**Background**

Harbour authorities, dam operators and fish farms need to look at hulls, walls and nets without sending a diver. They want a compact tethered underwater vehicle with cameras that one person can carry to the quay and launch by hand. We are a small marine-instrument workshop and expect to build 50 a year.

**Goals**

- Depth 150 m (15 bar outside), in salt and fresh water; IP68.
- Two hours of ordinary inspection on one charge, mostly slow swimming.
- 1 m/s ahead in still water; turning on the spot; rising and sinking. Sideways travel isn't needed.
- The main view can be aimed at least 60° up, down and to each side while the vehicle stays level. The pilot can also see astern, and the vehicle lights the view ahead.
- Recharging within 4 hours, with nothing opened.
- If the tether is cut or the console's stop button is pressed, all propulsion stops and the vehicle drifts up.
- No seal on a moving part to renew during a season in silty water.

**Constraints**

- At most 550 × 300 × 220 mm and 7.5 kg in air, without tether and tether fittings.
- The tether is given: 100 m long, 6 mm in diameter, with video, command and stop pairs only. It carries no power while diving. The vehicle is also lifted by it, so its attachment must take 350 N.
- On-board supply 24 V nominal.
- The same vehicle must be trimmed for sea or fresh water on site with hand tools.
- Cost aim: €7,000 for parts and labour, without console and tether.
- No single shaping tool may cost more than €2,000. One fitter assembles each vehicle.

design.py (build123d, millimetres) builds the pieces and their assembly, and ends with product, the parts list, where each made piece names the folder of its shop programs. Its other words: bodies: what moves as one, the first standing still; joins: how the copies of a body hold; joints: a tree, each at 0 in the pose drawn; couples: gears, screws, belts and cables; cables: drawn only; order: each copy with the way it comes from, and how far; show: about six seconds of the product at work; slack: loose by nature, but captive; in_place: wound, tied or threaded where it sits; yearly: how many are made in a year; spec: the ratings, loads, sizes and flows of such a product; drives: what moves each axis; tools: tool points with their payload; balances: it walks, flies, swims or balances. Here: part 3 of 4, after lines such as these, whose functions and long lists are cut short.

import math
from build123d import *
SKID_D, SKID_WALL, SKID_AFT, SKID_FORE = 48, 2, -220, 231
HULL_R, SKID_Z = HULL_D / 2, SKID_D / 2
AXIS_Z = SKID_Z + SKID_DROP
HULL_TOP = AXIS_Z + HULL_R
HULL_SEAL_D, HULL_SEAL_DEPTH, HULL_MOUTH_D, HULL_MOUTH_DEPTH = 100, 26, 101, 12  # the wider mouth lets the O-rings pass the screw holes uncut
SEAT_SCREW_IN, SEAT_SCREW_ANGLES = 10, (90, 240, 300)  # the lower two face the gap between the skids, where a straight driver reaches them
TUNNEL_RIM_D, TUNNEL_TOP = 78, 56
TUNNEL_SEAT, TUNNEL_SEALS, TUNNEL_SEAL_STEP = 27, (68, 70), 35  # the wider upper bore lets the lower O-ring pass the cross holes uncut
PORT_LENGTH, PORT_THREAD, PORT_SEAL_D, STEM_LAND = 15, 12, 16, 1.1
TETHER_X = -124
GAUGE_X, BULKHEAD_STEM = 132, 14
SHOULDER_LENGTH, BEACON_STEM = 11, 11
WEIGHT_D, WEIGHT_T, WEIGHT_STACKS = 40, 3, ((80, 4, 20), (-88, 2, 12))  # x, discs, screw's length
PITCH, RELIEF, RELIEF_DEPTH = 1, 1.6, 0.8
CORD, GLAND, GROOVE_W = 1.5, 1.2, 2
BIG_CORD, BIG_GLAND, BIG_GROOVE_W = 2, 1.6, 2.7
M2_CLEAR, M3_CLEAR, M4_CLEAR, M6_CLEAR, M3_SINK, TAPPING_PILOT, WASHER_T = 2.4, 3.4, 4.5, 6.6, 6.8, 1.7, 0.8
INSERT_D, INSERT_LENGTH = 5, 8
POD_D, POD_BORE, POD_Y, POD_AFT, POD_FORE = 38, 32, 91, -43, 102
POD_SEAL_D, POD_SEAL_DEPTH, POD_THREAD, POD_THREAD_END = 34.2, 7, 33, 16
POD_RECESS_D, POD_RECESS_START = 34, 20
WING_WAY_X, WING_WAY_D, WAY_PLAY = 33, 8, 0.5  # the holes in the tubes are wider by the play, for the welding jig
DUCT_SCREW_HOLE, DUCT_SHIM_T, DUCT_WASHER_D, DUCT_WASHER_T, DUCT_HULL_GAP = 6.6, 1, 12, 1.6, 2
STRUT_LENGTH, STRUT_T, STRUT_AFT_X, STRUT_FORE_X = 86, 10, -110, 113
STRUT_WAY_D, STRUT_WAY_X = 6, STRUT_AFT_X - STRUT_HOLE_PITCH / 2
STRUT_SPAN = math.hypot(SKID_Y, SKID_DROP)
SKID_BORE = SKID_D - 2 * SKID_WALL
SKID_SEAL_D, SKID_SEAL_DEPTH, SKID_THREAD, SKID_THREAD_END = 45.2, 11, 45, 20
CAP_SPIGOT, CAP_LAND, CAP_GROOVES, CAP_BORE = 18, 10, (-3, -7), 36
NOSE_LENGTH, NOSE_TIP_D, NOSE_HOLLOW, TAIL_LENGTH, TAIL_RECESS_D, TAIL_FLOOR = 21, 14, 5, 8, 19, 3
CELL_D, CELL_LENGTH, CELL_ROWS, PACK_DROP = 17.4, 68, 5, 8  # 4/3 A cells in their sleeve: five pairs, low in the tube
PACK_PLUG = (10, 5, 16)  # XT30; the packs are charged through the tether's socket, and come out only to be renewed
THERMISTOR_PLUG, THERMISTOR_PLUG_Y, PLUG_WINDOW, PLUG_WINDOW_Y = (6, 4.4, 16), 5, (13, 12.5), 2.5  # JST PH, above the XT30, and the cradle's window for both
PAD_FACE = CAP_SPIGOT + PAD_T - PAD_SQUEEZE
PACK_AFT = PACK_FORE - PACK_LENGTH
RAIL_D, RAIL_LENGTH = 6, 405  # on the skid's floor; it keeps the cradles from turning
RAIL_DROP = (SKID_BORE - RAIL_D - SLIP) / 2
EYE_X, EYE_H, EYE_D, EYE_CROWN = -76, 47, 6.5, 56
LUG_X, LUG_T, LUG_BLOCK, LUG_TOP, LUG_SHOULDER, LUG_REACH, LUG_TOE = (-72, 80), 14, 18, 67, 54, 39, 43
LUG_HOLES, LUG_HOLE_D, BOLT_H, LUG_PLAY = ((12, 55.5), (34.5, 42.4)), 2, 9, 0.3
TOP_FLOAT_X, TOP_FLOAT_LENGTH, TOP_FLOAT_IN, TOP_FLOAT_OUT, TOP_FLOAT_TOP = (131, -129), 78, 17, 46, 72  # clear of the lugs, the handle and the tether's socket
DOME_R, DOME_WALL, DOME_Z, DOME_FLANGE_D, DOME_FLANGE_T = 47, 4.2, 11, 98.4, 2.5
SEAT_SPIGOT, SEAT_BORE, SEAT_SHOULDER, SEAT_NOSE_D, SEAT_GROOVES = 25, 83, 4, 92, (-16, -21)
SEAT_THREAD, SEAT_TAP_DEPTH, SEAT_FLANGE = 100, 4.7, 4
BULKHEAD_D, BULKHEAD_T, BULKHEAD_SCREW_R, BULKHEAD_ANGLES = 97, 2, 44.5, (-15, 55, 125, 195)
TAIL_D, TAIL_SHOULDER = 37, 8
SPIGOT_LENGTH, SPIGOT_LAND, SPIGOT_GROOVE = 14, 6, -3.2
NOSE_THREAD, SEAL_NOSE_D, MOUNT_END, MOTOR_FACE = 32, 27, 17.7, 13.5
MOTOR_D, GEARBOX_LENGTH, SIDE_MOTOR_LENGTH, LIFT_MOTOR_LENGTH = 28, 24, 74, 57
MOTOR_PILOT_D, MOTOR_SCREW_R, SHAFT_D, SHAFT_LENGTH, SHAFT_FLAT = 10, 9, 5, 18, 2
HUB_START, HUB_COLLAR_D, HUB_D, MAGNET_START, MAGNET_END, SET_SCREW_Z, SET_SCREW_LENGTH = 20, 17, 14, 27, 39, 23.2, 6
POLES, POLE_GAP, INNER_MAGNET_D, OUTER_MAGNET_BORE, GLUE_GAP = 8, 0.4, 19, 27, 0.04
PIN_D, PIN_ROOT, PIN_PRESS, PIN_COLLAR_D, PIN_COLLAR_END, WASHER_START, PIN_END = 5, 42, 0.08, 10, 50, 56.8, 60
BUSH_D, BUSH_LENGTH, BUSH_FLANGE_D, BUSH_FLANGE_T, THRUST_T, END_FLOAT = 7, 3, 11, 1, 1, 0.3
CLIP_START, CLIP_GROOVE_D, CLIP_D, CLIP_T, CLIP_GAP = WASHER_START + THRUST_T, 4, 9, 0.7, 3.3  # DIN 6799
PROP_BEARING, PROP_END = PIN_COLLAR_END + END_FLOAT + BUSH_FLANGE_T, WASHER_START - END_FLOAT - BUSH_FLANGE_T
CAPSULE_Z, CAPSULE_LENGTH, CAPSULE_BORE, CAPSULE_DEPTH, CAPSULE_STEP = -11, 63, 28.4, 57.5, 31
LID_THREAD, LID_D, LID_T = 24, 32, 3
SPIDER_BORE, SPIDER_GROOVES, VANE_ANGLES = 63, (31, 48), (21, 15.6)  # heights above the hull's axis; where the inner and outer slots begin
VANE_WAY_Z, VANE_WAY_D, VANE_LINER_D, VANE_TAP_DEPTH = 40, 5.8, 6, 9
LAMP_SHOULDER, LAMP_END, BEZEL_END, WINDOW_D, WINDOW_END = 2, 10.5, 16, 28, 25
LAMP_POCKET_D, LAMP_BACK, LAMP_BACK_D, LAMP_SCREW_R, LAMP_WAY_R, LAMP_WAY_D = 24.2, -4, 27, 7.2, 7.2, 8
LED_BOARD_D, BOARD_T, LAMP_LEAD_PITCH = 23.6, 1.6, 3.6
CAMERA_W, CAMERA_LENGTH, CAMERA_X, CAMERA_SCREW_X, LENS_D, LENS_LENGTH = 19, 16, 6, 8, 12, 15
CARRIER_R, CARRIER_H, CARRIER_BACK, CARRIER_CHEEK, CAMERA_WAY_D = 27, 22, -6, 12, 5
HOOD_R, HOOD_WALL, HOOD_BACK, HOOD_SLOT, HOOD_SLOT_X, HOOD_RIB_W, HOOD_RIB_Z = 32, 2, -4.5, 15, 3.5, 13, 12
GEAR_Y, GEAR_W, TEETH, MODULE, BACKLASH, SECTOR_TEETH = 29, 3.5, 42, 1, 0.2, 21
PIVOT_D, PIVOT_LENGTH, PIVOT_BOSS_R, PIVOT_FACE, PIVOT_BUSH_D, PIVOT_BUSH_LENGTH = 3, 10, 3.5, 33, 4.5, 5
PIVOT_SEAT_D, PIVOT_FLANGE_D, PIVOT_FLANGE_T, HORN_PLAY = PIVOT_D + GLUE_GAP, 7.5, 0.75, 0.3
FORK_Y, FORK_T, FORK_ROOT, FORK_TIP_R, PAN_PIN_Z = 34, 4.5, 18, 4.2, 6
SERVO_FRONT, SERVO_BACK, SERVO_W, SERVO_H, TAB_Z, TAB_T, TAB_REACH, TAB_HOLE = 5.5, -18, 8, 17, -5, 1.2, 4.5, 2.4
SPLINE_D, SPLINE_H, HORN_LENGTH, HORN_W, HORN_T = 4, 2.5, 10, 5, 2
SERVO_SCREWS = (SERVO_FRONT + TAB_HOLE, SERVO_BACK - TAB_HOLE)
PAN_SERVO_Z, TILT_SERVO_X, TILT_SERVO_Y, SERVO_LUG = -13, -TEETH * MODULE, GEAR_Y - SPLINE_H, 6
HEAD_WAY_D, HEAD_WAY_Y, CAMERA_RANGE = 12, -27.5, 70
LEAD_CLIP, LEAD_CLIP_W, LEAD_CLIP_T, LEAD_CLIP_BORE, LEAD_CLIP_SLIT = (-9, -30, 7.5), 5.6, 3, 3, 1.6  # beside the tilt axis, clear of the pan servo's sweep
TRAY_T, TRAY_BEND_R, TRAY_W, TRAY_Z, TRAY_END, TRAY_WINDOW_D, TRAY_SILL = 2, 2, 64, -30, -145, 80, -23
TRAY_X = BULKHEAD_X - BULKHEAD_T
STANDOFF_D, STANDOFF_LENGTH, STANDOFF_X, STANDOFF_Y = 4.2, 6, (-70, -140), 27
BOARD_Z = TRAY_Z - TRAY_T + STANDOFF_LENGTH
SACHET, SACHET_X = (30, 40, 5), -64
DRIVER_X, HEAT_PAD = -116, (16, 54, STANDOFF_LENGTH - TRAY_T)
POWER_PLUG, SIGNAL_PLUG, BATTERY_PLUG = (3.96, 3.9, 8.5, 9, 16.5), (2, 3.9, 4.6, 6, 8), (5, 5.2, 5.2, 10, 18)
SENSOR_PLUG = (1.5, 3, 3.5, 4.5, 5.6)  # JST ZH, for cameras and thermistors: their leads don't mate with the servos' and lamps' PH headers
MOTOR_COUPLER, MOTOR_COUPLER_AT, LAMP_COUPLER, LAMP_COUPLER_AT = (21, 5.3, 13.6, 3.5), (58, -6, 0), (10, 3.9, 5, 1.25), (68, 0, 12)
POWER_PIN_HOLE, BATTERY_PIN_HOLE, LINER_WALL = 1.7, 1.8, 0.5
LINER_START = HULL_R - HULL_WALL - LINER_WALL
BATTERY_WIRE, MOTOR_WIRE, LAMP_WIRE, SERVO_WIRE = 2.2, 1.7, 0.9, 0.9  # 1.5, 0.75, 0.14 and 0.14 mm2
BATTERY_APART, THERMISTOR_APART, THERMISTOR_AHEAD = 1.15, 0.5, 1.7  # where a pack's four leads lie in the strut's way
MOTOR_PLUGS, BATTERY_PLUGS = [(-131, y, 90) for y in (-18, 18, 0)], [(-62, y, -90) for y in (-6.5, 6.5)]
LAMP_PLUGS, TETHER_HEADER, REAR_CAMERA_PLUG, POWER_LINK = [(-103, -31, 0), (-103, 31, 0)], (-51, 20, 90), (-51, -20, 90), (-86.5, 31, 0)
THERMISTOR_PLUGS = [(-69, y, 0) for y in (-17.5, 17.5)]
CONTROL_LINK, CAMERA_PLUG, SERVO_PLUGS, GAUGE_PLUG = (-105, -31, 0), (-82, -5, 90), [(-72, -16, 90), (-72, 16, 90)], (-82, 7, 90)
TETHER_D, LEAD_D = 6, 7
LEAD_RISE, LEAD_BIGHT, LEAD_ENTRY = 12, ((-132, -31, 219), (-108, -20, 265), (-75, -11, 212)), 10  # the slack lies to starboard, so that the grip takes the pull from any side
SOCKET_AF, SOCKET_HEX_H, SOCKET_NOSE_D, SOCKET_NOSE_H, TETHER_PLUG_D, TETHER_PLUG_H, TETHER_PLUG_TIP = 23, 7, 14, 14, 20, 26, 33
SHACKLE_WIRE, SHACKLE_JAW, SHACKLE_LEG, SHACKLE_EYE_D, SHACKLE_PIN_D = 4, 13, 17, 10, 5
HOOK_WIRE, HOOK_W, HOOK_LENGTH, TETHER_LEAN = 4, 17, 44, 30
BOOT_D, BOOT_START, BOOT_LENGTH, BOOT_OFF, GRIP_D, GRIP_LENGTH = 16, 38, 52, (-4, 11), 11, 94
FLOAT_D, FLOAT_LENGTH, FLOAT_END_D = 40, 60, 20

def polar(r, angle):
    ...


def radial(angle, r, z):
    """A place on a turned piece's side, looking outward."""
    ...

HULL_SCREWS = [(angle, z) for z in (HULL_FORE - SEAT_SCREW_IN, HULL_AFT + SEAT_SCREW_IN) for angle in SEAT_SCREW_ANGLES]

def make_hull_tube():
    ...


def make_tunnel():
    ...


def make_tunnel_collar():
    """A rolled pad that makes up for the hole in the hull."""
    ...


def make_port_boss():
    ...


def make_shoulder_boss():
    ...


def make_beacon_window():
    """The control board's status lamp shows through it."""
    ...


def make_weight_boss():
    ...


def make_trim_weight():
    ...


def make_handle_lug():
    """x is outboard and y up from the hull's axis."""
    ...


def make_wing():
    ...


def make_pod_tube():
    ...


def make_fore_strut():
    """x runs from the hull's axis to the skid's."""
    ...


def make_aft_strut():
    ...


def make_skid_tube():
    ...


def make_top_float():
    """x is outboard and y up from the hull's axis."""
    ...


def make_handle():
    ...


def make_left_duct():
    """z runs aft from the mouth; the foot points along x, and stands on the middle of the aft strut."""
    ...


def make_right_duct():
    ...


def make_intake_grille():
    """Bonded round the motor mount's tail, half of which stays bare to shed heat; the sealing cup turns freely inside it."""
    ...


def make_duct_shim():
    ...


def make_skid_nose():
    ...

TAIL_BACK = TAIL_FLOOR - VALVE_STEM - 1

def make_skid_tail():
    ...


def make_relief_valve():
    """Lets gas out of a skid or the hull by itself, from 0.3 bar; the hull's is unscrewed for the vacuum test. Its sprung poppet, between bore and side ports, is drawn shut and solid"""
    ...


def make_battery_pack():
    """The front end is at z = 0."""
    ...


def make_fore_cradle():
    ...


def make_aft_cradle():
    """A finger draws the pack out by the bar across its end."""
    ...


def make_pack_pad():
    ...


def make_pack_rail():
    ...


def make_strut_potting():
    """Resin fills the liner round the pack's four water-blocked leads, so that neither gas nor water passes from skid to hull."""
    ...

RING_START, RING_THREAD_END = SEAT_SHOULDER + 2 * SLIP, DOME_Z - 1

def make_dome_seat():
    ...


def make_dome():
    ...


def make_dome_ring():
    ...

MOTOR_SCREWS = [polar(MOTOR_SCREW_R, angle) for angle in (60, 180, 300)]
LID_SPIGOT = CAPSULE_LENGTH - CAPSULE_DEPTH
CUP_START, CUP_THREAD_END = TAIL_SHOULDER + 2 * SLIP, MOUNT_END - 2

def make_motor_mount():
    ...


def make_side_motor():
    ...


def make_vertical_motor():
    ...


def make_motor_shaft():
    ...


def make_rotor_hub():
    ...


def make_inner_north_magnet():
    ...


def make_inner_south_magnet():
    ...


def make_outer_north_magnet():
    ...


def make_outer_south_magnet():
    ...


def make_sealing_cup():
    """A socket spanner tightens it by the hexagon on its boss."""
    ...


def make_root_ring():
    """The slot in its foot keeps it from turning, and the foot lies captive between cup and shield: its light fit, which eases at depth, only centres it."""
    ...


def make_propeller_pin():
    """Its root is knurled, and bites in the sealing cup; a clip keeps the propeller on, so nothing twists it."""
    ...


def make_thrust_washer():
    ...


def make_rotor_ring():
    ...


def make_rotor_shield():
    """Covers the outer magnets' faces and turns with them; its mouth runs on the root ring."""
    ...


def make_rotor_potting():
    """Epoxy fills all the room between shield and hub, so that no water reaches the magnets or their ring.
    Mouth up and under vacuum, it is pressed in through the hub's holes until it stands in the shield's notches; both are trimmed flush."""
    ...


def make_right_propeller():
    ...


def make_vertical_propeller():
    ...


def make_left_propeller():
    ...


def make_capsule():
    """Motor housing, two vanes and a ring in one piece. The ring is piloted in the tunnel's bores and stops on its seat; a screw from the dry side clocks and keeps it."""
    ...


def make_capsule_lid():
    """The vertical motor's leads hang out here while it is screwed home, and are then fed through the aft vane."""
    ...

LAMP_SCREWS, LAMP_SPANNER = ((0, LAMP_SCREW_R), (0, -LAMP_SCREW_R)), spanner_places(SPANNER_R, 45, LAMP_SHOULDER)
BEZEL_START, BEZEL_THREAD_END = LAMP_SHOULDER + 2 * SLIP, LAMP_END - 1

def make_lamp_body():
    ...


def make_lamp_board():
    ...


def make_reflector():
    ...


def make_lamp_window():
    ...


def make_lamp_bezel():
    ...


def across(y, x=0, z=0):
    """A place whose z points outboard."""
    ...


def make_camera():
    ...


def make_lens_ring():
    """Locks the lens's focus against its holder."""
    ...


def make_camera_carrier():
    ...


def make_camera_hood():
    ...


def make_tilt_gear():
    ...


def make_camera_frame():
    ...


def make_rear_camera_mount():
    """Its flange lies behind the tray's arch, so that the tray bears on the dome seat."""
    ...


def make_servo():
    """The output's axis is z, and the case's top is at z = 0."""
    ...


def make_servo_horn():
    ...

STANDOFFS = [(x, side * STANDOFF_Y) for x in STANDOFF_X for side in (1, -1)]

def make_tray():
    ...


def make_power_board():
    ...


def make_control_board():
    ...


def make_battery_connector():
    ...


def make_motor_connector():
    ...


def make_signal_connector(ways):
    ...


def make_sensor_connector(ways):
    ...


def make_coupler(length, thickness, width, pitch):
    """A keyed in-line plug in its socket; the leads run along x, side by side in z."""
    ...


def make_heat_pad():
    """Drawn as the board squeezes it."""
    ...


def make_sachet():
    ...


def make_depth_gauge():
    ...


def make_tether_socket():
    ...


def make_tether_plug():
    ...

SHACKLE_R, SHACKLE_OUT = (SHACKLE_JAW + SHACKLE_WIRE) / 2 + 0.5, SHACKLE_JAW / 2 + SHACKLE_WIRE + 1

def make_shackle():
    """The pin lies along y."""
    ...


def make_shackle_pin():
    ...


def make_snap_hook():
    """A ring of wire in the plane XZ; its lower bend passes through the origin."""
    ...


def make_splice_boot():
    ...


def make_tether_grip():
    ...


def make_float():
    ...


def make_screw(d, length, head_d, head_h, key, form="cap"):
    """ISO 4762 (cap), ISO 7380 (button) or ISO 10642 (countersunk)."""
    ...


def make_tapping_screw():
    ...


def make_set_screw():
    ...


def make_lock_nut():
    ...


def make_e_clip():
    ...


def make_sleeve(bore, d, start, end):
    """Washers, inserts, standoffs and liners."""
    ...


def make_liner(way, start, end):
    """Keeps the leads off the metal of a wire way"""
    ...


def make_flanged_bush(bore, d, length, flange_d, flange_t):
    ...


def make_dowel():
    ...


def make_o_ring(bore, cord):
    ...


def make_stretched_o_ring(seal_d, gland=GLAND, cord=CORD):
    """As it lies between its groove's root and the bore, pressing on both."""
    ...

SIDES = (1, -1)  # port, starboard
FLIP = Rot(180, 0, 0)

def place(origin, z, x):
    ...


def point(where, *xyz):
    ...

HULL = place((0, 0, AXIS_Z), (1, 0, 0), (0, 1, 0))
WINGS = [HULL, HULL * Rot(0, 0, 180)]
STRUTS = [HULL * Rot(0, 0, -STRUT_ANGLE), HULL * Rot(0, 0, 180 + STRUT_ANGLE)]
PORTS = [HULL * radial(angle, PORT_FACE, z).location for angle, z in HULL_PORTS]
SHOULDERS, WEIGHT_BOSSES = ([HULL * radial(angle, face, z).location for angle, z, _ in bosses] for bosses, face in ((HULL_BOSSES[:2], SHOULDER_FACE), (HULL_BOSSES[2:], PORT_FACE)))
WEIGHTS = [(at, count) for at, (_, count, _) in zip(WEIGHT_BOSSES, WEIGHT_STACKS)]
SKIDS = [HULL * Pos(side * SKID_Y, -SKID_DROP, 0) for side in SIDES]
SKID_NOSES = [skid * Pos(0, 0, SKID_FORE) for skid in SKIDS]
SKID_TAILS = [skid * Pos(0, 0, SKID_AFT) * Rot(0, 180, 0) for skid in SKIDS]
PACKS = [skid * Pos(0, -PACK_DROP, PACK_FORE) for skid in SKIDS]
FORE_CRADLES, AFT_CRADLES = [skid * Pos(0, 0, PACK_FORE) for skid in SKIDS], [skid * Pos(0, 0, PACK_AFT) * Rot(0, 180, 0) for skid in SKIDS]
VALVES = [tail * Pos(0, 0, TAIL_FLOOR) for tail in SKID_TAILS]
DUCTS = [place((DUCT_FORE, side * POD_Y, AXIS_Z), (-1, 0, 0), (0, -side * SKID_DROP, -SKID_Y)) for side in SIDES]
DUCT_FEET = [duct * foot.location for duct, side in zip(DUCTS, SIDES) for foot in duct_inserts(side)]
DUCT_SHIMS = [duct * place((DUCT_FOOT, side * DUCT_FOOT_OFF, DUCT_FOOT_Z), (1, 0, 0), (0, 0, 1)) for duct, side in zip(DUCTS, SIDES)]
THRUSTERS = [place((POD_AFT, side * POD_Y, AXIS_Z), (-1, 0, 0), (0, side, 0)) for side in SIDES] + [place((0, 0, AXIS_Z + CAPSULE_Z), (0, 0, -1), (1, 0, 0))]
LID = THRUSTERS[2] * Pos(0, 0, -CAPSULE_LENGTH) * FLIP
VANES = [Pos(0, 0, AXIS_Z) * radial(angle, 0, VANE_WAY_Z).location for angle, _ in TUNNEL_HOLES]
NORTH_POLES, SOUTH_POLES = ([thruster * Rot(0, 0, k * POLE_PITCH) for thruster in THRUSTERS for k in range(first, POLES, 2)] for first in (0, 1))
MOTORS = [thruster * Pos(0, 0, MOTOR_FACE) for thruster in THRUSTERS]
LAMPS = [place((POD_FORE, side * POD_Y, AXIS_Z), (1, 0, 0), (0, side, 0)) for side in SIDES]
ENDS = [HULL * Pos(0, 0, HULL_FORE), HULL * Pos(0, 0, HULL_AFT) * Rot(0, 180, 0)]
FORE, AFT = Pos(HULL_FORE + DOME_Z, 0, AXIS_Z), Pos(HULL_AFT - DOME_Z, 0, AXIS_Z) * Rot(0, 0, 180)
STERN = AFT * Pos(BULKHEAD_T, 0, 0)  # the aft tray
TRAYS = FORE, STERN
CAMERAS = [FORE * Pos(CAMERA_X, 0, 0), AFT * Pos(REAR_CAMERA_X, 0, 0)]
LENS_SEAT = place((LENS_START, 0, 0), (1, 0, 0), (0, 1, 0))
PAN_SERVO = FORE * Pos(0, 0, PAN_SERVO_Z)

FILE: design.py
TILT_SERVO = FORE * place((TILT_SERVO_X, TILT_SERVO_Y, 0), (0, 1, 0), (0, 0, -1))
BOLTS = [Pos(x, 0, HULL_TOP + BOLT_H) for x in LUG_X]
EYE = Pos(EYE_X, 0, HULL_TOP + EYE_H)
TOW = EYE * Pos(0, 0, SHACKLE_LEG) * Rot(-TETHER_LEAN, 0, 0)
HOOK_START = SHACKLE_R - (SHACKLE_WIRE + HOOK_WIRE) / 2 - 0.4
BOOT, GRIP = TOW * Pos(*BOOT_OFF, BOOT_START), TOW * Pos(*BOOT_OFF, BOOT_START + BOOT_LENGTH)
FLOATS = [Plane(centre, z_dir=axis).location for centre, axis in (((-340, 95, 275), (0, -5, -6)), ((-428, 98, 232), (0, -3, 4)), ((-500, -15, 140), (-2, 1, 0)))]


def in_pod(side, x, outboard, z):
    return Vector(x, side * (POD_Y + outboard), AXIS_Z + z)


def on_board(end, x, y, angle):
    return end * Pos(x, y, BOARD_Z + BOARD_T) * Rot(0, 0, angle)


if __name__ == "__main__":
    wing, pod_tube, skid_tube, fore_strut, aft_strut = make_wing(), make_pod_tube(), make_skid_tube(), make_fore_strut(), make_aft_strut()
    boss, lug, nose, tail, valve = make_port_boss(), make_handle_lug(), make_skid_nose(), make_skid_tail(), make_relief_valve()
    shoulder_boss, beacon, weight_boss, weight, shim = make_shoulder_boss(), make_beacon_window(), make_weight_boss(), make_trim_weight(), make_duct_shim()
    pack, fore_cradle, aft_cradle, pad, rail = make_battery_pack(), make_fore_cradle(), make_aft_cradle(), make_pack_pad(), make_pack_rail()
    seat, dome, dome_ring, tray, camera = make_dome_seat(), make_dome(), make_dome_ring(), make_tray(), make_camera()
    mount, side_motor, shaft, hub, cup, pin, ring = make_motor_mount(), make_side_motor(), make_motor_shaft(), make_rotor_hub(), make_sealing_cup(), make_propeller_pin(), make_rotor_ring()
    inner_north, inner_south, outer_north, outer_south = make_inner_north_magnet(), make_inner_south_magnet(), make_outer_north_magnet(), make_outer_south_magnet()
    root_ring, shield, potting, thrust_washer, clip = make_root_ring(), make_rotor_shield(), make_rotor_potting(), make_thrust_washer(), make_e_clip()
    lamp_body, lamp_board, reflector, window, bezel = make_lamp_body(), make_lamp_board(), make_reflector(), make_lamp_window(), make_lamp_bezel()
    servo, horn, dowel, tether_float = make_servo(), make_servo_horn(), make_dowel(), make_float()
    battery_plug, motor_plug, motor_coupler, lamp_coupler = make_battery_connector(), make_motor_connector(), make_coupler(*MOTOR_COUPLER), make_coupler(*LAMP_COUPLER)
    pair_plug, signal_plug, link_plug = make_signal_connector(2), make_signal_connector(3), make_signal_connector(10)
    thermistor_plug, camera_plug = make_sensor_connector(2), make_sensor_connector(3)
    hull_ring, dome_seal, pod_ring, face_ring = make_stretched_o_ring(HULL_SEAL_D, BIG_GLAND, BIG_CORD), make_o_ring(SEAT_NOSE_D, BIG_CORD), make_o_ring(31.5, CORD), make_o_ring(SEAL_NOSE_D, CORD)
    skid_ring, port_ring = make_o_ring(42.5, CORD), make_o_ring(PORT_THREAD, CORD)
    seat_screw, motor_screw = (make_screw(3, length, 6.72, 1.86, 2, "countersunk") for length in (6, 8))
    small_screw, tapping_screw = make_screw(2, 6, 3.8, 2, 1.5), make_tapping_screw()
    board_screw, tray_screw = (make_screw(3, length, 5.7, 1.65, 2, "button") for length in (6, 10))
    capsule_screw, duct_screw, handle_bolt = (make_screw(4, length, 7.6, 2.2, 2.5, "button") for length in (12, 20, 45))
    fore_screw, aft_screw = (make_screw(6, length, 10.5, 3.3, 4, "button") for *_, length in WEIGHT_STACKS)
    duct_washer, strut_potting, lens_ring = make_sleeve(4.3, DUCT_WASHER_D, 0, DUCT_WASHER_T), make_strut_potting(), make_lens_ring()
    nut, set_screw = make_lock_nut(), make_set_screw()
    washer, insert, standoff = make_sleeve(4.3, 9, 0, WASHER_T), make_sleeve(4, INSERT_D, -INSERT_LENGTH, 0), make_sleeve(3, STANDOFF_D, 0, STANDOFF_LENGTH)
    wing_liner, strut_liner = make_liner(WING_WAY_D, LINER_START, POD_Y - POD_RECESS_D / 2 + LINER_WALL), make_liner(STRUT_WAY_D, LINER_START, STRUT_SPAN - SKID_BORE / 2)
    vane_liner, lamp_liner = make_sleeve(VANE_LINER_D - 2 * LINER_WALL, VANE_LINER_D, CAPSULE_BORE / 2 - LINER_WALL, TUNNEL_RIM_D / 2 + 4), make_liner(LAMP_WAY_D, LAMP_BACK - 2, LAMP_SHOULDER - LINER_WALL)
    bush = make_flanged_bush(PIN_D, BUSH_D, BUSH_LENGTH, BUSH_FLANGE_D, BUSH_FLANGE_T)
    pivot_bush = make_flanged_bush(PIVOT_D + 0.04, PIVOT_BUSH_D, PIVOT_BUSH_LENGTH, PIVOT_FLANGE_D, PIVOT_FLANGE_T)
    intake_grille, top_float = make_intake_grille(), make_top_float()

    assembly = Compound(children=[
        HULL * make_hull_tube(),  # Hull tube-1
        Pos(0, 0, AXIS_Z) * make_tunnel(),  # Tunnel-1
        Pos(0, 0, AXIS_Z) * make_tunnel_collar(),  # Tunnel collar-1
        *[at * boss for at in PORTS],  # Port boss
        *[at * shoulder_boss for at in SHOULDERS],  # Shoulder boss

        *[at * beacon for at in SHOULDERS],  # Beacon window
        *[at * weight_boss for at in WEIGHT_BOSSES],  # Weight boss
        *[at * Pos(0, 0, k * WEIGHT_T) * weight for at, count in WEIGHTS for k in range(count)],  # Trim weight
        WEIGHT_BOSSES[0] * Pos(0, 0, WEIGHTS[0][1] * WEIGHT_T) * fore_screw,  # Fore weight screw-1
        WEIGHT_BOSSES[1] * Pos(0, 0, WEIGHTS[1][1] * WEIGHT_T) * aft_screw,  # Aft weight screw-1
        *[place((x, 0, AXIS_Z), (side, 0, 0), (0, side, 0)) * lug for x in LUG_X for side in SIDES],  # Handle lug
        *[at * wing for at in WINGS],  # Wing
        *[at * Pos(POD_Y, 0, 0) * pod_tube for at in WINGS],  # Pod tube
        *[at * Pos(0, 0, STRUT_FORE_X) * fore_strut for at in STRUTS],  # Fore strut
        *[at * Pos(0, 0, STRUT_AFT_X) * aft_strut for at in STRUTS],  # Aft strut
        *[at * Pos(STRUT_SPAN, 0, 0) * skid_tube for at in STRUTS],  # Skid tube
        *[at * radial(0, 0, WING_WAY_X).location * wing_liner for at in WINGS],  # Wing liner
        *[at * radial(0, 0, STRUT_WAY_X).location * strut_liner for at in STRUTS],  # Strut liner
        *[at * radial(0, 0, STRUT_WAY_X).location * strut_potting for at in STRUTS],  # Strut potting
        *[place((x, 0, AXIS_Z), (side, 0, 0), (0, side, 0)) * top_float for x in TOP_FLOAT_X for side in SIDES],  # Top float
        Pos(0, 0, HULL_TOP) * Rot(90, 0, 0) * make_handle(),  # Handle-1
        *[at * across(side * LUG_BLOCK).location * washer for side in SIDES for at in BOLTS],  # Handle washer
        *[at * across(-LUG_BLOCK - WASHER_T).location * handle_bolt for at in BOLTS],  # Handle bolt
        *[at * across(LUG_BLOCK + WASHER_T).location * nut for at in BOLTS],  # Handle nut
        DUCTS[0] * make_left_duct(),  # Left duct-1
        DUCTS[1] * make_right_duct(),  # Right duct-1
        *[at * insert for at in DUCT_FEET],  # Duct insert
        *[at * shim for at in DUCT_SHIMS],  # Duct shim
        *[at * Pos(0, 0, DUCT_SHIM_T + STRUT_T) * duct_washer for at in DUCT_FEET],  # Duct washer
        *[at * Pos(0, 0, DUCT_SHIM_T + STRUT_T + DUCT_WASHER_T) * duct_screw for at in DUCT_FEET],  # Duct screw
        *[at * nose for at in SKID_NOSES],  # Skid nose
        *[at * tail for at in SKID_TAILS],  # Skid tail
        *[at * Pos(0, 0, z) * skid_ring for at in SKID_NOSES + SKID_TAILS for z in CAP_GROOVES],  # Skid O-ring
        *[at * valve for at in VALVES + [PORTS[1]]],  # Relief valve
        *[at * Pos(0, 0, -GLAND / 2) * port_ring for at in VALVES + PORTS + SHOULDERS],  # Port O-ring
        *[at * pack for at in PACKS],  # Battery pack
        *[at * fore_cradle for at in FORE_CRADLES],  # Fore cradle
        *[at * aft_cradle for at in AFT_CRADLES],  # Aft cradle
        *[at * Pos(0, 0, -PAD_FACE) * pad for at in SKID_NOSES],  # Pack pad
        *[at * Pos(0, -RAIL_DROP, -RAIL_LENGTH / 2) * rail for at in FORE_CRADLES],  # Pack rail
        THRUSTERS[2] * make_capsule(),  # Capsule-1
        LID * make_capsule_lid(),  # Capsule lid-1
        LID * Pos(0, 0, GLAND / 2) * face_ring,  # Lid O-ring-1
        Pos(0, 0, AXIS_Z + SPIDER_GROOVES[0]) * make_stretched_o_ring(TUNNEL_SEALS[0]),  # Lower capsule O-ring-1
        Pos(0, 0, AXIS_Z + SPIDER_GROOVES[1]) * make_stretched_o_ring(TUNNEL_SEALS[1]),  # Upper capsule O-ring-1
        VANES[0] * Pos(0, 0, TUNNEL_RIM_D / 2) * capsule_screw,  # Capsule screw-1
        VANES[1] * vane_liner,  # Vane liner-1
        *[at * mount for at in THRUSTERS],  # Motor mount
        *[at * intake_grille for at in THRUSTERS[:2]],  # Intake grille
        *[at * side_motor for at in MOTORS[:2]],  # Side motor
        MOTORS[2] * make_vertical_motor(),  # Vertical motor-1
        *[at * shaft for at in MOTORS[:2]],  # Side motor shaft
        MOTORS[2] * shaft,  # Vertical motor shaft-1
        *[at * Pos(x, y, MOUNT_END) * motor_screw for at in THRUSTERS for x, y in MOTOR_SCREWS],  # Motor screw
        *[at * hub for at in THRUSTERS],  # Rotor hub
        *[at * radial(0, SHAFT_FLAT + SET_SCREW_LENGTH, SET_SCREW_Z).location * set_screw for at in THRUSTERS],  # Set screw
        *[at * inner_north for at in NORTH_POLES],  # Inner north magnet
        *[at * inner_south for at in SOUTH_POLES],  # Inner south magnet
        *[at * cup for at in THRUSTERS],  # Sealing cup
        *[at * pin for at in THRUSTERS],  # Propeller pin
        *[at * root_ring for at in THRUSTERS],  # Root ring
        *[at * ring for at in THRUSTERS],  # Rotor ring
        *[at * shield for at in THRUSTERS],  # Rotor shield
        *[at * potting for at in THRUSTERS],  # Rotor potting
        *[at * outer_north for at in NORTH_POLES],  # Outer north magnet
        *[at * outer_south for at in SOUTH_POLES],  # Outer south magnet
        THRUSTERS[0] * make_left_propeller(),  # Left propeller-1
        THRUSTERS[1] * make_right_propeller(),  # Right propeller-1
        THRUSTERS[2] * make_vertical_propeller(),  # Vertical propeller-1
        *[at * end * bush for at in THRUSTERS for end in (Pos(0, 0, PROP_BEARING), Pos(0, 0, PROP_END) * FLIP)],  # Propeller bush
        *[at * Pos(0, 0, WASHER_START) * thrust_washer for at in THRUSTERS],  # Thrust washer
        *[at * Pos(0, 0, CLIP_START) * clip for at in THRUSTERS],  # Propeller clip
        *[Pos(in_pod(side, *MOTOR_COUPLER_AT)) * motor_coupler for side in SIDES],  # Motor coupler
        *[Pos(in_pod(side, *LAMP_COUPLER_AT)) * lamp_coupler for side in SIDES],  # Lamp coupler
        *[at * Pos(0, 0, SPIGOT_GROOVE) * pod_ring for at in THRUSTERS + LAMPS],  # Pod O-ring
        *[at * Pos(0, 0, end - GLAND / 2) * face_ring for places, end in ((THRUSTERS, MOUNT_END), (LAMPS, LAMP_END)) for at in places],  # Face O-ring
        *[at * lamp_body for at in LAMPS],  # Lamp body
        *[at * Pos(-LAMP_WAY_R, 0, 0) * lamp_liner for at in LAMPS],  # Lamp liner
        *[at * Pos(0, 0, LAMP_SHOULDER) * lamp_board for at in LAMPS],  # Lamp board
        *[at * Pos(x, y, LAMP_SHOULDER + BOARD_T) * small_screw for at in LAMPS for x, y in LAMP_SCREWS],  # Lamp screw
        *[at * reflector for at in LAMPS],  # Reflector
        *[at * window for at in LAMPS],  # Lamp window
        *[at * bezel for at in LAMPS],  # Lamp bezel
        *[at * seat for at in ENDS],  # Dome seat
        *[at * Pos(0, 0, z) * hull_ring for at in ENDS for z in SEAT_GROOVES],  # Hull O-ring
        *[HULL * radial(angle, HULL_R, z).location * seat_screw for angle, z in HULL_SCREWS],  # Seat screw
        *[at * Pos(0, 0, DOME_Z - BIG_GLAND / 2) * dome_seal for at in ENDS],  # Dome O-ring
        *[at * Pos(0, 0, DOME_Z) * dome for at in ENDS],  # Dome
        *[at * dome_ring for at in ENDS],  # Dome ring
        FORE * make_camera_frame(),  # Camera frame-1
        FORE * make_camera_hood(),  # Camera hood-1
        FORE * make_camera_carrier(),  # Camera carrier-1
        AFT * make_rear_camera_mount(),  # Rear camera mount-1
        *[at * camera for at in CAMERAS],  # Camera
        *[at * LENS_SEAT * lens_ring for at in CAMERAS],  # Lens ring
        *[at * across(side * CARRIER_CHEEK, CAMERA_SCREW_X).location * small_screw for at in CAMERAS for side in SIDES],  # Camera screw
        *[at * servo for at in (PAN_SERVO, TILT_SERVO)],  # Servo
        *[at * horn for at in (PAN_SERVO, TILT_SERVO)],  # Servo horn
        *[at * Pos(x, 0, TAB_Z - TAB_T) * FLIP * tapping_screw for at in (PAN_SERVO, TILT_SERVO) for x in SERVO_SCREWS],  # Servo screw
        TILT_SERVO * Pos(0, 0, SPLINE_H) * make_tilt_gear(),  # Tilt gear-1
        TILT_SERVO * Pos(0, 0, SPLINE_H + GEAR_W) * small_screw,  # Gear screw-1
        *[FORE * at * dowel for at in (across(GEAR_Y).location, across(-GEAR_Y).location, Pos(0, 0, PAN_PIN_Z))],  # Pivot pin
        *[FORE * at * pivot_bush for at in (across(FORK_Y).location, across(-FORK_Y).location, Pos(0, 0, HOOD_RIB_Z))],  # Pivot bush
        *[at * tray for at in TRAYS],  # Tray
        *[at * place((TRAY_X - TRAY_T, *polar(BULKHEAD_SCREW_R, angle)), (-1, 0, 0), (0, 1, 0)) * tray_screw for at in (FORE, AFT) for angle in BULKHEAD_ANGLES],  # Tray screw
        *[at * Pos(x, y, TRAY_Z - TRAY_T) * standoff for at in TRAYS for x, y in STANDOFFS],  # Standoff
        FORE * Pos(0, 0, BOARD_Z) * make_control_board(),  # Control board-1
        STERN * Pos(0, 0, BOARD_Z) * make_power_board(),  # Power board-1
        STERN * Pos(DRIVER_X, 0, TRAY_Z) * make_heat_pad(),  # Heat pad-1
        *[at * Pos(x, y, BOARD_Z + BOARD_T) * board_screw for at in TRAYS for x, y in STANDOFFS],  # Board screw
        *[on_board(STERN, *at) * battery_plug for at in BATTERY_PLUGS],  # Battery connector
        *[on_board(STERN, *at) * motor_plug for at in MOTOR_PLUGS],  # Motor connector
        *[on_board(STERN, *at) * pair_plug for at in LAMP_PLUGS],  # Lamp connector
        *[on_board(STERN, *at) * thermistor_plug for at in THERMISTOR_PLUGS],  # Thermistor connector
        on_board(STERN, *TETHER_HEADER) * make_signal_connector(8),  # Tether connector-1
        *[at * camera_plug for at in (on_board(FORE, *CAMERA_PLUG), on_board(STERN, *REAR_CAMERA_PLUG))],  # Camera connector
        *[on_board(FORE, *at) * signal_plug for at in SERVO_PLUGS],  # Servo connector
        on_board(FORE, *GAUGE_PLUG) * make_signal_connector(4),  # Gauge connector-1
        *[at * link_plug for at in (on_board(FORE, *CONTROL_LINK), on_board(STERN, *POWER_LINK))],  # Link connector
        STERN * Pos(SACHET_X, 0, TRAY_Z - TRAY_T) * make_sachet(),  # Drying sachet-1
        PORTS[2] * make_depth_gauge(),  # Depth gauge-1
        PORTS[0] * make_tether_socket(),  # Tether socket-1
        PORTS[0] * Pos(0, 0, SOCKET_HEX_H) * make_tether_plug(),  # Tether plug-1
        EYE * make_shackle(),  # Shackle-1
        EYE * across(-SHACKLE_OUT).location * make_shackle_pin(),  # Shackle pin-1
        TOW * Pos(0, 0, HOOK_START) * make_snap_hook(),  # Snap hook-1
        BOOT * make_splice_boot(),  # Splice boot-1
        GRIP * make_tether_grip(),  # Tether grip-1
        *[at * tether_float for at in FLOATS],  # Float
    ])


# ---------------------------------------------------------------- Cables

# Each lead doubles back, so that a tray or pack can be drawn out until its plugs are in the open, and a pod's couplers out of its nose: x of the turns
MOTOR_LOOP, VERTICAL_LOOP, LAMP_LOOP, BATTERY_LOOP, PACK_LOOP, LINK_LOOP, GAUGE_LOOP, PIGTAIL_LOOP = -114, -105, -132, -103, -185, 142, 43, 85
THERMISTOR_LOOP, SKID_RUN, HULL_RUN = -98, STRUT_SPAN - 17.5, HULL_R - 5.5  # and how far from the hull's axis a pack's leads turn into and out of the strut


def lead(d, finish, *corners, body="frame", bend=3.2):
    """A cable through these corners, each bent at so many diameters; it begins on that body."""
    corners = [Vector(corner) for corner in corners]
    ways = [(b - a).normalized() for a, b in zip(corners, corners[1:])]
    through = [[body, corners[0], ways[0]]]
    for corner, into, out in zip(corners[1:], ways, ways[1:]):
        reach = bend * d * math.tan(math.radians(into.get_angle(out)) / 2)
        through += [["frame", corner - into * reach, into], ["frame", corner + out * reach, out]]
    return {"d": d, "finish": finish, "through": through + [["frame", corners[-1], ways[-1]]]}


def inboard(x, y, z):
    """A point by its height above the hull's axis."""
    return Vector(x, y, AXIS_Z + z)


def plug_in(end, plug, size, offset, height):
    """The last two corners of a cable: above a plug, and down into it."""
    top = point(on_board(end, *plug), offset, 0, size[-1])
    return inboard(top.X, top.Y, height), top


def coupler_pin(side, at, size, end, core):
    """Where a lead enters a coupler, at its fore (1) or aft (-1) end."""
    return in_pod(side, at[0] + end * size[0] / 2, at[1], at[2] + core * size[3])


def motor_pigtail(k, core, finish):
    """Reaches out of the pod's nose, and turns freely there while the mount is screwed in."""
    side, pin = SIDES[k], coupler_pin(SIDES[k], MOTOR_COUPLER_AT, MOTOR_COUPLER, 1, core)
    back, out, z = point(MOTORS[k], 0, 0, -SIDE_MOTOR_LENGTH).X, -MOTOR_COUPLER_AT[1], pin.Z - AXIS_Z
    return lead(MOTOR_WIRE, finish, in_pod(side, back, out, z), in_pod(side, PIGTAIL_LOOP, out, z), in_pod(side, PIGTAIL_LOOP, -out, z), pin)


def motor_lead(k, core, finish):
    side, x, z = SIDES[k], WING_WAY_X - (1.2 if core else 2.2), 1.8 * core
    start = coupler_pin(side, MOTOR_COUPLER_AT, MOTOR_COUPLER, -1, core)
    over, plug = plug_in(STERN, MOTOR_PLUGS[k], POWER_PLUG, side * core * POWER_PLUG[0], z + 4)
    return lead(MOTOR_WIRE, finish, start, inboard(x, start.Y, z), inboard(x, side * 43.5, z), inboard(-25, side * 43.5, z + 4),
                inboard(MOTOR_LOOP, side * 43.5, z + 4), (MOTOR_LOOP, over.Y, over.Z), over, plug)


def vertical_lead(core, finish):
    """Its contacts click into the board's plug once it is through the vane."""
    y, off = core, -0.6 if core else 1.2
    start, z = point(MOTORS[2], off, 0, -LIFT_MOTOR_LENGTH) + Vector(0, y, 0), VANE_WAY_Z + off
    return lead(MOTOR_WIRE, finish, start, inboard(off, y, z), inboard(VERTICAL_LOOP - off, y, z), inboard(VERTICAL_LOOP - off, 2 * y, 26 - off),
                *plug_in(STERN, MOTOR_PLUGS[2], POWER_PLUG, -core * POWER_PLUG[0], 26 - off))


def lamp_pigtail(k, pole, finish):
    """Its coupler passes the lamp body's way, so that the body is screwed in over a loose lead."""
    side, z, pin = SIDES[k], pole * LAMP_LEAD_PITCH / 2, coupler_pin(SIDES[k], LAMP_COUPLER_AT, LAMP_COUPLER, 1, pole / 2)
    return lead(LAMP_WIRE, finish, in_pod(side, POD_FORE + LAMP_SHOULDER, -LAMP_WAY_R, z), in_pod(side, 93, -LAMP_WAY_R, z), pin + Vector(14, 0, 0), pin)


def lamp_lead(k, pole, finish):
    side, z, x = SIDES[k], 1.2 * pole, WING_WAY_X + 1.6
    pin = coupler_pin(side, LAMP_COUPLER_AT, LAMP_COUPLER, -1, pole / 2)
    loop = [inboard(along, side * out, z - 3) for along, out in ((-20, 40), (LAMP_LOOP, 42), (LAMP_LOOP, 25), (-95, 25))]
    return lead(LAMP_WIRE, finish, pin, pin - Vector(10, 0, 0), in_pod(side, 44, -11, z + 8), in_pod(side, x, -11, z), inboard(x, side * 40, z), *loop, *plug_in(STERN, LAMP_PLUGS[k], SIGNAL_PLUG, -pole, z - 3))


def battery_lead(k, pole, finish):
    side, end, turn, z = SIDES[k], PACK_AFT - PACK_PLUG[2], PACK_LOOP - 1.5 * pole, 13 + 1.3 * pole
    pin, apart = pole * BATTERY_PLUG[0] / 2, -side * pole * BATTERY_APART
    in_skid = [point(SKIDS[k], side * pin, -PACK_DROP, along) for along in (end, turn)]
    in_strut = [point(STRUTS[k], r, apart, x) for r, x in ((SKID_RUN, turn), (SKID_RUN, STRUT_WAY_X), (HULL_RUN - 0.6 * pole, STRUT_WAY_X))]
    return lead(BATTERY_WIRE, finish, *in_skid, *in_strut, inboard(STRUT_WAY_X - 1.3 * pole, in_strut[-1].Y, z), inboard(BATTERY_LOOP, side * 22, z), *plug_in(STERN, BATTERY_PLUGS[k], BATTERY_PLUG, pin, z))


def thermistor_lead(k, pole, finish):
    """Lies ahead of the pack's leads through the strut, and under them in the hull."""
    side, end, turn, x, z = SIDES[k], PACK_AFT - THERMISTOR_PLUG[2], PACK_LOOP + 8 - 0.6 * pole, STRUT_WAY_X + THERMISTOR_AHEAD, 8.5 + 0.6 * pole
    pin, apart, run = pole * SIGNAL_PLUG[0] / 2, -side * pole * THERMISTOR_APART, SKID_RUN + 3
    in_skid = [point(SKIDS[k], side * pin, THERMISTOR_PLUG_Y - PACK_DROP, along) for along in (end, turn)]
    in_strut = [point(STRUTS[k], r, apart, along) for r, along in ((run, turn), (run, x), (HULL_RUN - 0.3 * pole, x))]
    return lead(SERVO_WIRE, finish, *in_skid, *in_strut, inboard(x + 2 - 0.6 * pole, in_strut[-1].Y, z), inboard(THERMISTOR_LOOP, side * 30, z), inboard(THERMISTOR_LOOP, side * 18, z),
                *plug_in(STERN, THERMISTOR_PLUGS[k], SENSOR_PLUG, pole * SENSOR_PLUG[0] / 2, z), bend=5)


def link_cable():
    over, plug = plug_in(FORE, CONTROL_LINK, SIGNAL_PLUG, 0, 14)
    return lead(5, "grey plastic", *plug_in(STERN, POWER_LINK, SIGNAL_PLUG, 0, 14)[::-1], inboard(-30, -42, 14), inboard(30, -42, 14), inboard(60, -36, 24),
                inboard(LINK_LOOP, -36, 24), inboard(LINK_LOOP, 0, 28), inboard(over.X, 0, 28), over, plug)


def socket_lead():
    return lead(4, "grey plastic", point(PORTS[0], 0, 0, -BULKHEAD_STEM), inboard(TETHER_X, 0, 27), inboard(TETHER_X - 2, 28, 27), inboard(TETHER_X - 13, 28, 0),
                *plug_in(STERN, TETHER_HEADER, SIGNAL_PLUG, 0, 0))


def gauge_lead():
    under = TRAY_Z - TRAY_T - 2.5
    return lead(2, "blue plastic", point(PORTS[2], 0, 0, -BULKHEAD_STEM), inboard(GAUGE_X, 0, under), inboard(GAUGE_LOOP, 0, under), inboard(GAUGE_LOOP, 0, -5),
                *plug_in(FORE, GAUGE_PLUG, SIGNAL_PLUG, 0, -5))


def head_lead(d, finish, points, plug, size, core=0):
    """A lead with a service loop, from the camera head to the control board."""
    through = [[body, point(FORE, x + core * d, y, z + core * d), way] for body, (x, y, z), way in points]
    return {"d": d, "finish": finish, "through": through + [["frame", plug_in(FORE, plug, size, core * size[0], 0)[1], (0, 0, -1)]]}


def camera_lead():
    """Up behind the carrier, over to the clip beside the tilt axis, and aft from there: the pan servo never crosses it."""
    return head_lead(2, "black plastic", [("carrier", (CAMERA_X, 0, 0), ASTERN), ("carrier", (CARRIER_BACK, 0, 0), ASTERN), ("carrier", (-13, 0, 7), UP), ("hood", (-12, -9, 17), TO_STARBOARD),
                                          ("hood", (-9, -22, 17), TO_STARBOARD), ("hood", LEAD_CLIP, DOWN), ("hood", (-16, -30, 0.5), ASTERN), ("frame", (TRAY_X, HEAD_WAY_Y, 2.5), ASTERN),
                                          ("frame", (-66, -14, 16), (-2, 1, 0))], CAMERA_PLUG, SENSOR_PLUG)


def pan_lead(core, finish):
    return head_lead(SERVO_WIRE, finish, [("hood", (-13, -SERVO_W / 2, -24), TO_STARBOARD), ("hood", (-10, -24, -17), (0, -1, 1)),
                                          *(("hood", (*LEAD_CLIP[:2], end * LEAD_CLIP_T / 2 - LEAD_CLIP[2]), UP) for end in (-1, 1)),
                                          ("hood", (-14, -30, -2.5), ASTERN), ("frame", (TRAY_X, HEAD_WAY_Y, -2.5), ASTERN), ("frame", (-61, -26, 9), (-4, 1, 0))], SERVO_PLUGS[0], SIGNAL_PLUG, core)


def tilt_lead(core, finish):
    z = 12 + core * SERVO_WIRE
    return lead(SERVO_WIRE, finish, point(TILT_SERVO, -z, 0, -SERVO_H), point(FORE, TILT_SERVO_X, 2, z), *plug_in(FORE, SERVO_PLUGS[1], SIGNAL_PLUG, core * SIGNAL_PLUG[0], z))


def along(where, z, body="frame"):
    return [body, point(where, 0, 0, z), Plane(where).z_dir]


def slack_lead():
    """From the tether's plug to the splice, in a bight that stays slack wherever the grip swings."""
    plug = point(PORTS[0], 0, 0, SOCKET_HEX_H + TETHER_PLUG_TIP)
    return lead(LEAD_D, "black rubber", plug, plug + axis(PORTS[0]) * LEAD_RISE, *LEAD_BIGHT, point(BOOT, 0, 0, -LEAD_ENTRY), point(BOOT, 0, 0, BOOT_LENGTH / 2), bend=3.1)


def drifting(*points):
    """Points of the tether where it hangs or drifts free; the first and last only give the direction."""
    points = [Vector(p) for p in points]
    return [["frame", b, ((b - a).normalized() + (c - b).normalized()).normalized()] for a, b, c in zip(points, points[1:], points[2:])]


def tether():
    spans = (((-101, 130, 385), (-169, 151, 402), (-243, 150, 400), (-305, 144, 372), (-332, 130, 332)),
             ((-333, 46, 212), (-305, 23, 175), (-294, 58, 150), (-329, 125, 132), (-381, 170, 135), (-430, 178, 165)),
             ((-431, 40, 280), (-433, -28, 268), (-437, -100, 215), (-426, -128, 130), (-409, -127, 80), (-376, -111, 60), (-402, -77, 80), (-436, -51, 115)))
    through = [along(BOOT, BOOT_LENGTH / 2, "grip"), along(GRIP, GRIP_LENGTH)]
    for n, (span, at) in enumerate(zip(spans, FLOATS), 1):
        enter, leave = along(at, -FLOAT_LENGTH / 2), along(at, FLOAT_LENGTH / 2)
        min(enter, leave, key=lambda end: end[1].Z)[0] = f"float {n}"  # the float is tight on the tether from end to end
        through += drifting(through[-1][1], *span, enter[1]) + [enter, leave]
    return {"d": TETHER_D, "finish": "#e8c820 plastic", "through": through + drifting(through[-1][1], (-599, 26, 148), (-660, 41, 148), (-700, 45, 148))}


# ---------------------------------------------------------------- Threads

def thread(male, d, start, end, pitch=PITCH, at=Location()):
    return {"male": male, "d": d, "pitch": pitch, "from": point(at, 0, 0, start), "to": point(at, 0, 0, end)}


SPIGOT_THREAD = thread(True, POD_THREAD, -SPIGOT_LENGTH, -SPIGOT_LAND - RELIEF)
CAP_THREAD = thread(True, SKID_THREAD, -CAP_SPIGOT, -CAP_LAND - RELIEF)

THREADS = {
    "Port boss": [thread(False, PORT_THREAD, -GLAND, -PORT_LENGTH)],
    "Shoulder boss": [thread(False, PORT_THREAD, -GLAND, -SHOULDER_LENGTH)],
    "Beacon window": [thread(True, PORT_THREAD, -BEACON_STEM, -STEM_LAND - RELIEF)],
    "Pod tube": [thread(False, POD_THREAD, face + way * POD_SEAL_DEPTH, face + way * POD_THREAD_END) for face, way in ((POD_FORE, -1), (POD_AFT, 1))],
    "Skid tube": [thread(False, SKID_THREAD, face + way * SKID_SEAL_DEPTH, face + way * SKID_THREAD_END) for face, way in ((SKID_FORE, -1), (SKID_AFT, 1))],
    "Skid nose": [CAP_THREAD],
    "Skid tail": [CAP_THREAD, thread(False, PORT_THREAD, TAIL_FLOOR - GLAND, TAIL_BACK)],
    "Capsule": [thread(False, POD_THREAD, -POD_SEAL_DEPTH, -POD_THREAD_END), thread(False, LID_THREAD, -CAPSULE_LENGTH, -CAPSULE_DEPTH)],
    "Capsule lid": [thread(True, LID_THREAD, -LID_SPIGOT, -RELIEF)],
    "Motor mount": [SPIGOT_THREAD, thread(True, NOSE_THREAD, MOUNT_END - GLAND, TAIL_SHOULDER + RELIEF)],
    "Sealing cup": [thread(False, NOSE_THREAD, CUP_START, CUP_THREAD_END)],
    "Lamp body": [SPIGOT_THREAD, thread(True, NOSE_THREAD, LAMP_END - GLAND, LAMP_SHOULDER + RELIEF)],
    "Lamp bezel": [thread(False, NOSE_THREAD, BEZEL_START, BEZEL_THREAD_END)],
    "Dome seat": [thread(True, SEAT_THREAD, DOME_Z - BIG_GLAND, SEAT_SHOULDER + RELIEF)],
    "Dome ring": [thread(False, SEAT_THREAD, RING_START, RING_THREAD_END)],
}


# ---------------------------------------------------------------- Product

def copies(name, first, last=None):
    return [f"{name}-{k}" for k in range(first, (last or first) + 1)]


def made(name, material, finish, **more):
    threads = {"threads": THREADS[name]} if name in THREADS else {}
    return name, {"folder": name.lower().replace(" ", "_"), "material": material, "finish": finish, **threads, **more}


def bought(name, what, **more):
    return name, {"bought": what, **more}


def put(names, way, travel, **more):
    return {"put": [names] if isinstance(names, str) else names, "from": way, "travel": travel, **more}


def group(name, first, *steps):
    return {"group": name, "steps": [{"put": [first] if isinstance(first, str) else first}, *steps]}


def axis(where):
    return Plane(where).z_dir


def thruster_names(k):
    """Motor, shaft and propeller of the port, starboard and vertical thruster."""
    motor = ("Side motor", "Side motor", "Vertical motor")[k]
    return f"{motor}-{k % 2 + 1}", f"{motor} shaft-{k % 2 + 1}", ("Left propeller-1", "Right propeller-1", "Vertical propeller-1")[k]


def magnets(kind, k, poles=("north", "south")):
    return [name for pole in poles for name in copies(f"{kind} {pole} magnet", POLES // 2 * k + 1, POLES // 2 * (k + 1))]


def magnet_steps(kind, k, way):
    """The north arcs are bonded on every second pitch, in a jig; the south arcs go between them."""
    return [put(magnets(kind, k, [pole]), way, 20) for pole in ("north", "south")]


def thruster_body(k):
    n = k + 1
    return [*thruster_names(k)[1:], f"Rotor hub-{n}", f"Set screw-{n}", f"Rotor ring-{n}", f"Rotor shield-{n}", f"Rotor potting-{n}", *magnets("Inner", k), *magnets("Outer", k), *copies("Propeller bush", 2 * n - 1, 2 * n)]


def thruster_joins(k):
    n, prop = k + 1, thruster_names(k)[2]
    return [*([name, f"Rotor hub-{n}", "glue"] for name in magnets("Inner", k)), *([name, f"Rotor ring-{n}", "glue"] for name in magnets("Outer", k)),
            *([f"Rotor potting-{n}", name, "glue"] for name in (f"Rotor ring-{n}", f"Rotor shield-{n}", prop)), [f"Rotor shield-{n}", prop, "glue"], [f"Root ring-{n}", f"Sealing cup-{n}", "press"],
            *([name, prop, "press"] for name in copies("Propeller bush", 2 * n - 1, 2 * n)), [f"Propeller pin-{n}", f"Sealing cup-{n}", "press"]]


def thruster_groups(k):
    n, out, (motor, shaft, prop) = k + 1, axis(THRUSTERS[k]), thruster_names(k)
    return [group(f"inner rotor {n}", f"Rotor hub-{n}", *magnet_steps("Inner", k, out)),
            group(f"cup {n}", f"Sealing cup-{n}", put(f"Propeller pin-{n}", out, 10), put(f"Root ring-{n}", out, 40)),
            group(f"drive {n}", f"Motor mount-{n}", put(f"Pod O-ring-{n}", -out, 30), put(f"Face O-ring-{n}", out, 5), put([motor, shaft], -out, 65), put(copies("Motor screw", 3 * n - 2, 3 * n), out, 20),
                  *([put(f"Intake grille-{n}", out, 20)] if k < 2 else [])),
            group(f"outer rotor {n}", f"Rotor ring-{n}", *magnet_steps("Outer", k, -out), put(f"Rotor shield-{n}", -out, 20)),
            group(f"propeller {n}", prop, put(f"Propeller bush-{2 * n - 1}", -out, 40), put(f"Propeller bush-{2 * n}", out, 8), put(f"@outer rotor {n}", -out, 25),
                  {"put": [f"Rotor potting-{n}"], "in_place": "poured"})]


def thruster_steps(k):
    """The mount is tightened, with thread locker, while its spanner holes lie open; the rotor follows."""
    n, out, beside = k + 1, axis(THRUSTERS[k]), Plane(THRUSTERS[k]).x_dir
    return [put(f"@drive {n}", out, 100), put(f"@inner rotor {n}", out, 20), put(f"Set screw-{n}", beside, 15), put(f"@cup {n}", out, 40),
            put(f"@propeller {n}", out, 55), put(f"Thrust washer-{n}", out, 12), put(f"Propeller clip-{n}", -beside, 10)]


def lamp_steps(n):
    """The side motor is plugged in outside the pod's nose, and its coupler stowed; the board follows the body, so that no lead is twisted."""
    return [put(f"Motor coupler-{n}", AHEAD, 60), put(f"Lamp coupler-{n}", AHEAD, 45),
            group(f"lamp {n}", f"Lamp body-{n}", put(f"Lamp liner-{n}", ASTERN, 18), put(f"Pod O-ring-{n + 3}", ASTERN, 15)),
            put(f"@lamp {n}", AHEAD, 20), put(f"Lamp board-{n}", AHEAD, 12), put(copies("Lamp screw", 2 * n - 1, 2 * n), AHEAD, 18),
            put(f"Reflector-{n}", AHEAD, 10), put(f"Face O-ring-{n + 3}", AHEAD, 5), put(f"Lamp window-{n}", AHEAD, 5), put(f"Lamp bezel-{n}", AHEAD, 26)]


def skid_steps(n):
    return [put(f"Pack rail-{n}", AHEAD, 435),
            group(f"nose {n}", f"Skid nose-{n}", put(f"Skid O-ring-{2 * n - 1}", ASTERN, 20), put(f"Skid O-ring-{2 * n}", ASTERN, 20)), put(f"@nose {n}", AHEAD, 25),
            group(f"battery {n}", f"Aft cradle-{n}", put(f"Battery pack-{n}", AHEAD, 30), put(f"Fore cradle-{n}", AHEAD, 15), put(f"Pack pad-{n}", AHEAD, 5)),
            put(f"@battery {n}", ASTERN, 440),
            group(f"tail {n}", f"Skid tail-{n}", put(f"Skid O-ring-{2 * n + 3}", AHEAD, 20), put(f"Skid O-ring-{2 * n + 4}", AHEAD, 20), put(f"Port O-ring-{n}", ASTERN, 10), put(f"Relief valve-{n}", ASTERN, 25)),
            put(f"@tail {n}", ASTERN, 25)]


def end_steps(n, out, stack, board, plugs, *more):
    """A dome seat with its camera, tray and board, built on the bench and slid into the hull."""
    return [group(f"board {n}", board, put(plugs, UP, 10)),
            group(f"tray {n}", f"Tray-{n}", put(copies("Standoff", 4 * n - 3, 4 * n), DOWN, 12), *more),
            group(f"end {n}", f"Dome seat-{n}", put(f"Hull O-ring-{2 * n - 1}", -out, 15), put(f"Hull O-ring-{2 * n}", -out, 15), *(put(name, -out, 125) for name in stack),
                  put(copies("Tray screw", 4 * n - 3, 4 * n), -out, 14), put(f"@board {n}", UP, 15), put(copies("Board screw", 4 * n - 3, 4 * n), UP, 10)),
            put(f"@end {n}", out, 150),
            *(put(f"Seat screw-{3 * n - 2 + k}", axis(HULL * radial(angle, 0, 0).location), 12) for k, angle in enumerate(SEAT_SCREW_ANGLES)),
            put(f"Dome O-ring-{n}", out, 45), put(f"Dome-{n}", out, 45), put(f"Dome ring-{n}", out, 60)]


AHEAD, ASTERN, TO_PORT, TO_STARBOARD, UP, DOWN = Vector(1, 0, 0), Vector(-1, 0, 0), Vector(0, 1, 0), Vector(0, -1, 0), Vector(0, 0, 1), Vector(0, 0, -1)
ALUMINIUM, ACETAL, STAINLESS = "aluminium 6061-T6", "acetal (POM)", "stainless steel 316"
YELLOW, BLACK, ANODISED = "#ecd21c paint", "black plastic", "#1c1c1e anodised"
POLE_COLOURS = ((1, "red plastic"), (-1, "black plastic"))
SERVO_COLOURS = ((-1, "brown plastic"), (0, "red plastic"), (1, "orange plastic"))
PHASE_COLOURS = ((-1, "blue plastic"), (0, "yellow plastic"), (1, "white plastic"))
SIDE_MOTOR = "planetary gear motor 28 x 74, brushless inrunner with flying leads, 24 V 70 W, 3.7:1, 4000 rpm, 0.16 N m"
VERTICAL_MOTOR = "planetary gear motor 28 x 57, brushless inrunner with flying leads, 24 V 45 W, 3.7:1, 4000 rpm, 0.1 N m"
SERVO = "micro servo 23.5 x 8 x 17, metal gears, potentiometer, 5 V, 0.18 N m"
MOTOR_THREADS = [thread(False, 3, 0, -5, 0.5, Pos(x, y)) for x, y in MOTOR_SCREWS]
STEM_THREAD = thread(True, PORT_THREAD, -BULKHEAD_STEM, 0)
PROPELLERS, DUCT_NAMES = ("port propeller", "starboard propeller", "vertical propeller"), ("Left duct-1", "Right duct-1")
CONTROL_PLUGS = ["Camera connector-1", *copies("Servo connector", 1, 2), "Gauge connector-1", "Link connector-1"]
POWER_PLUGS = [*copies("Battery connector", 1, 2), *copies("Motor connector", 1, 3), *copies("Lamp connector", 1, 2), *copies("Thermistor connector", 1, 2),
               "Tether connector-1", "Camera connector-2", "Link connector-2"]
NITRILE, A4 = {"material": "rubber NBR"}, {"material": STAINLESS, "finish": "stainless steel"}
NYLON = {"material": "PA6", "finish": "white plastic"}

product = {
    "name": "Compact tethered inspection ROV",
    "yearly": 50,
    "pieces": dict([
        *(made(name, ALUMINIUM, YELLOW) for name in ("Hull tube", "Port boss", "Shoulder boss", "Weight boss", "Handle lug", "Wing", "Pod tube", "Fore strut", "Aft strut", "Skid tube")),
        made("Tunnel", ALUMINIUM, YELLOW, inside="dark grey paint"),
        made("Tunnel collar", "aluminium 5052-H32", YELLOW),
        *(made(name, ALUMINIUM, ANODISED) for name in ("Capsule", "Capsule lid", "Motor mount", "Lamp body", "Dome seat")),
        made("Handle", "HDPE", BLACK),
        made("Duct shim", "PET", "white plastic"),
        made("Root ring", "PTFE", "grey plastic"),  # a carbon-filled grade
        *(made(name, ACETAL, BLACK) for name in ("Skid nose", "Skid tail", "Sealing cup", "Lamp bezel", "Dome ring")),
        *(made(name, "PA12", BLACK) for name in ("Fore cradle", "Aft cradle", "Left propeller", "Right propeller", "Vertical propeller", "Camera frame", "Camera hood", "Camera carrier", "Rear camera mount", "Tilt gear")),
        *(made(name, "PA12", YELLOW) for name in ("Left duct", "Right duct", "Intake grille")),
        *(made(name, STAINLESS, "stainless steel") for name in ("Propeller pin", "Thrust washer", "Rotor shield", "Trim weight")),
        *(made(name, "stainless steel 430", "stainless steel") for name in ("Rotor hub", "Rotor ring")),
        *(made(name, "acrylic", "clear") for name in ("Dome", "Lamp window", "Beacon window")),
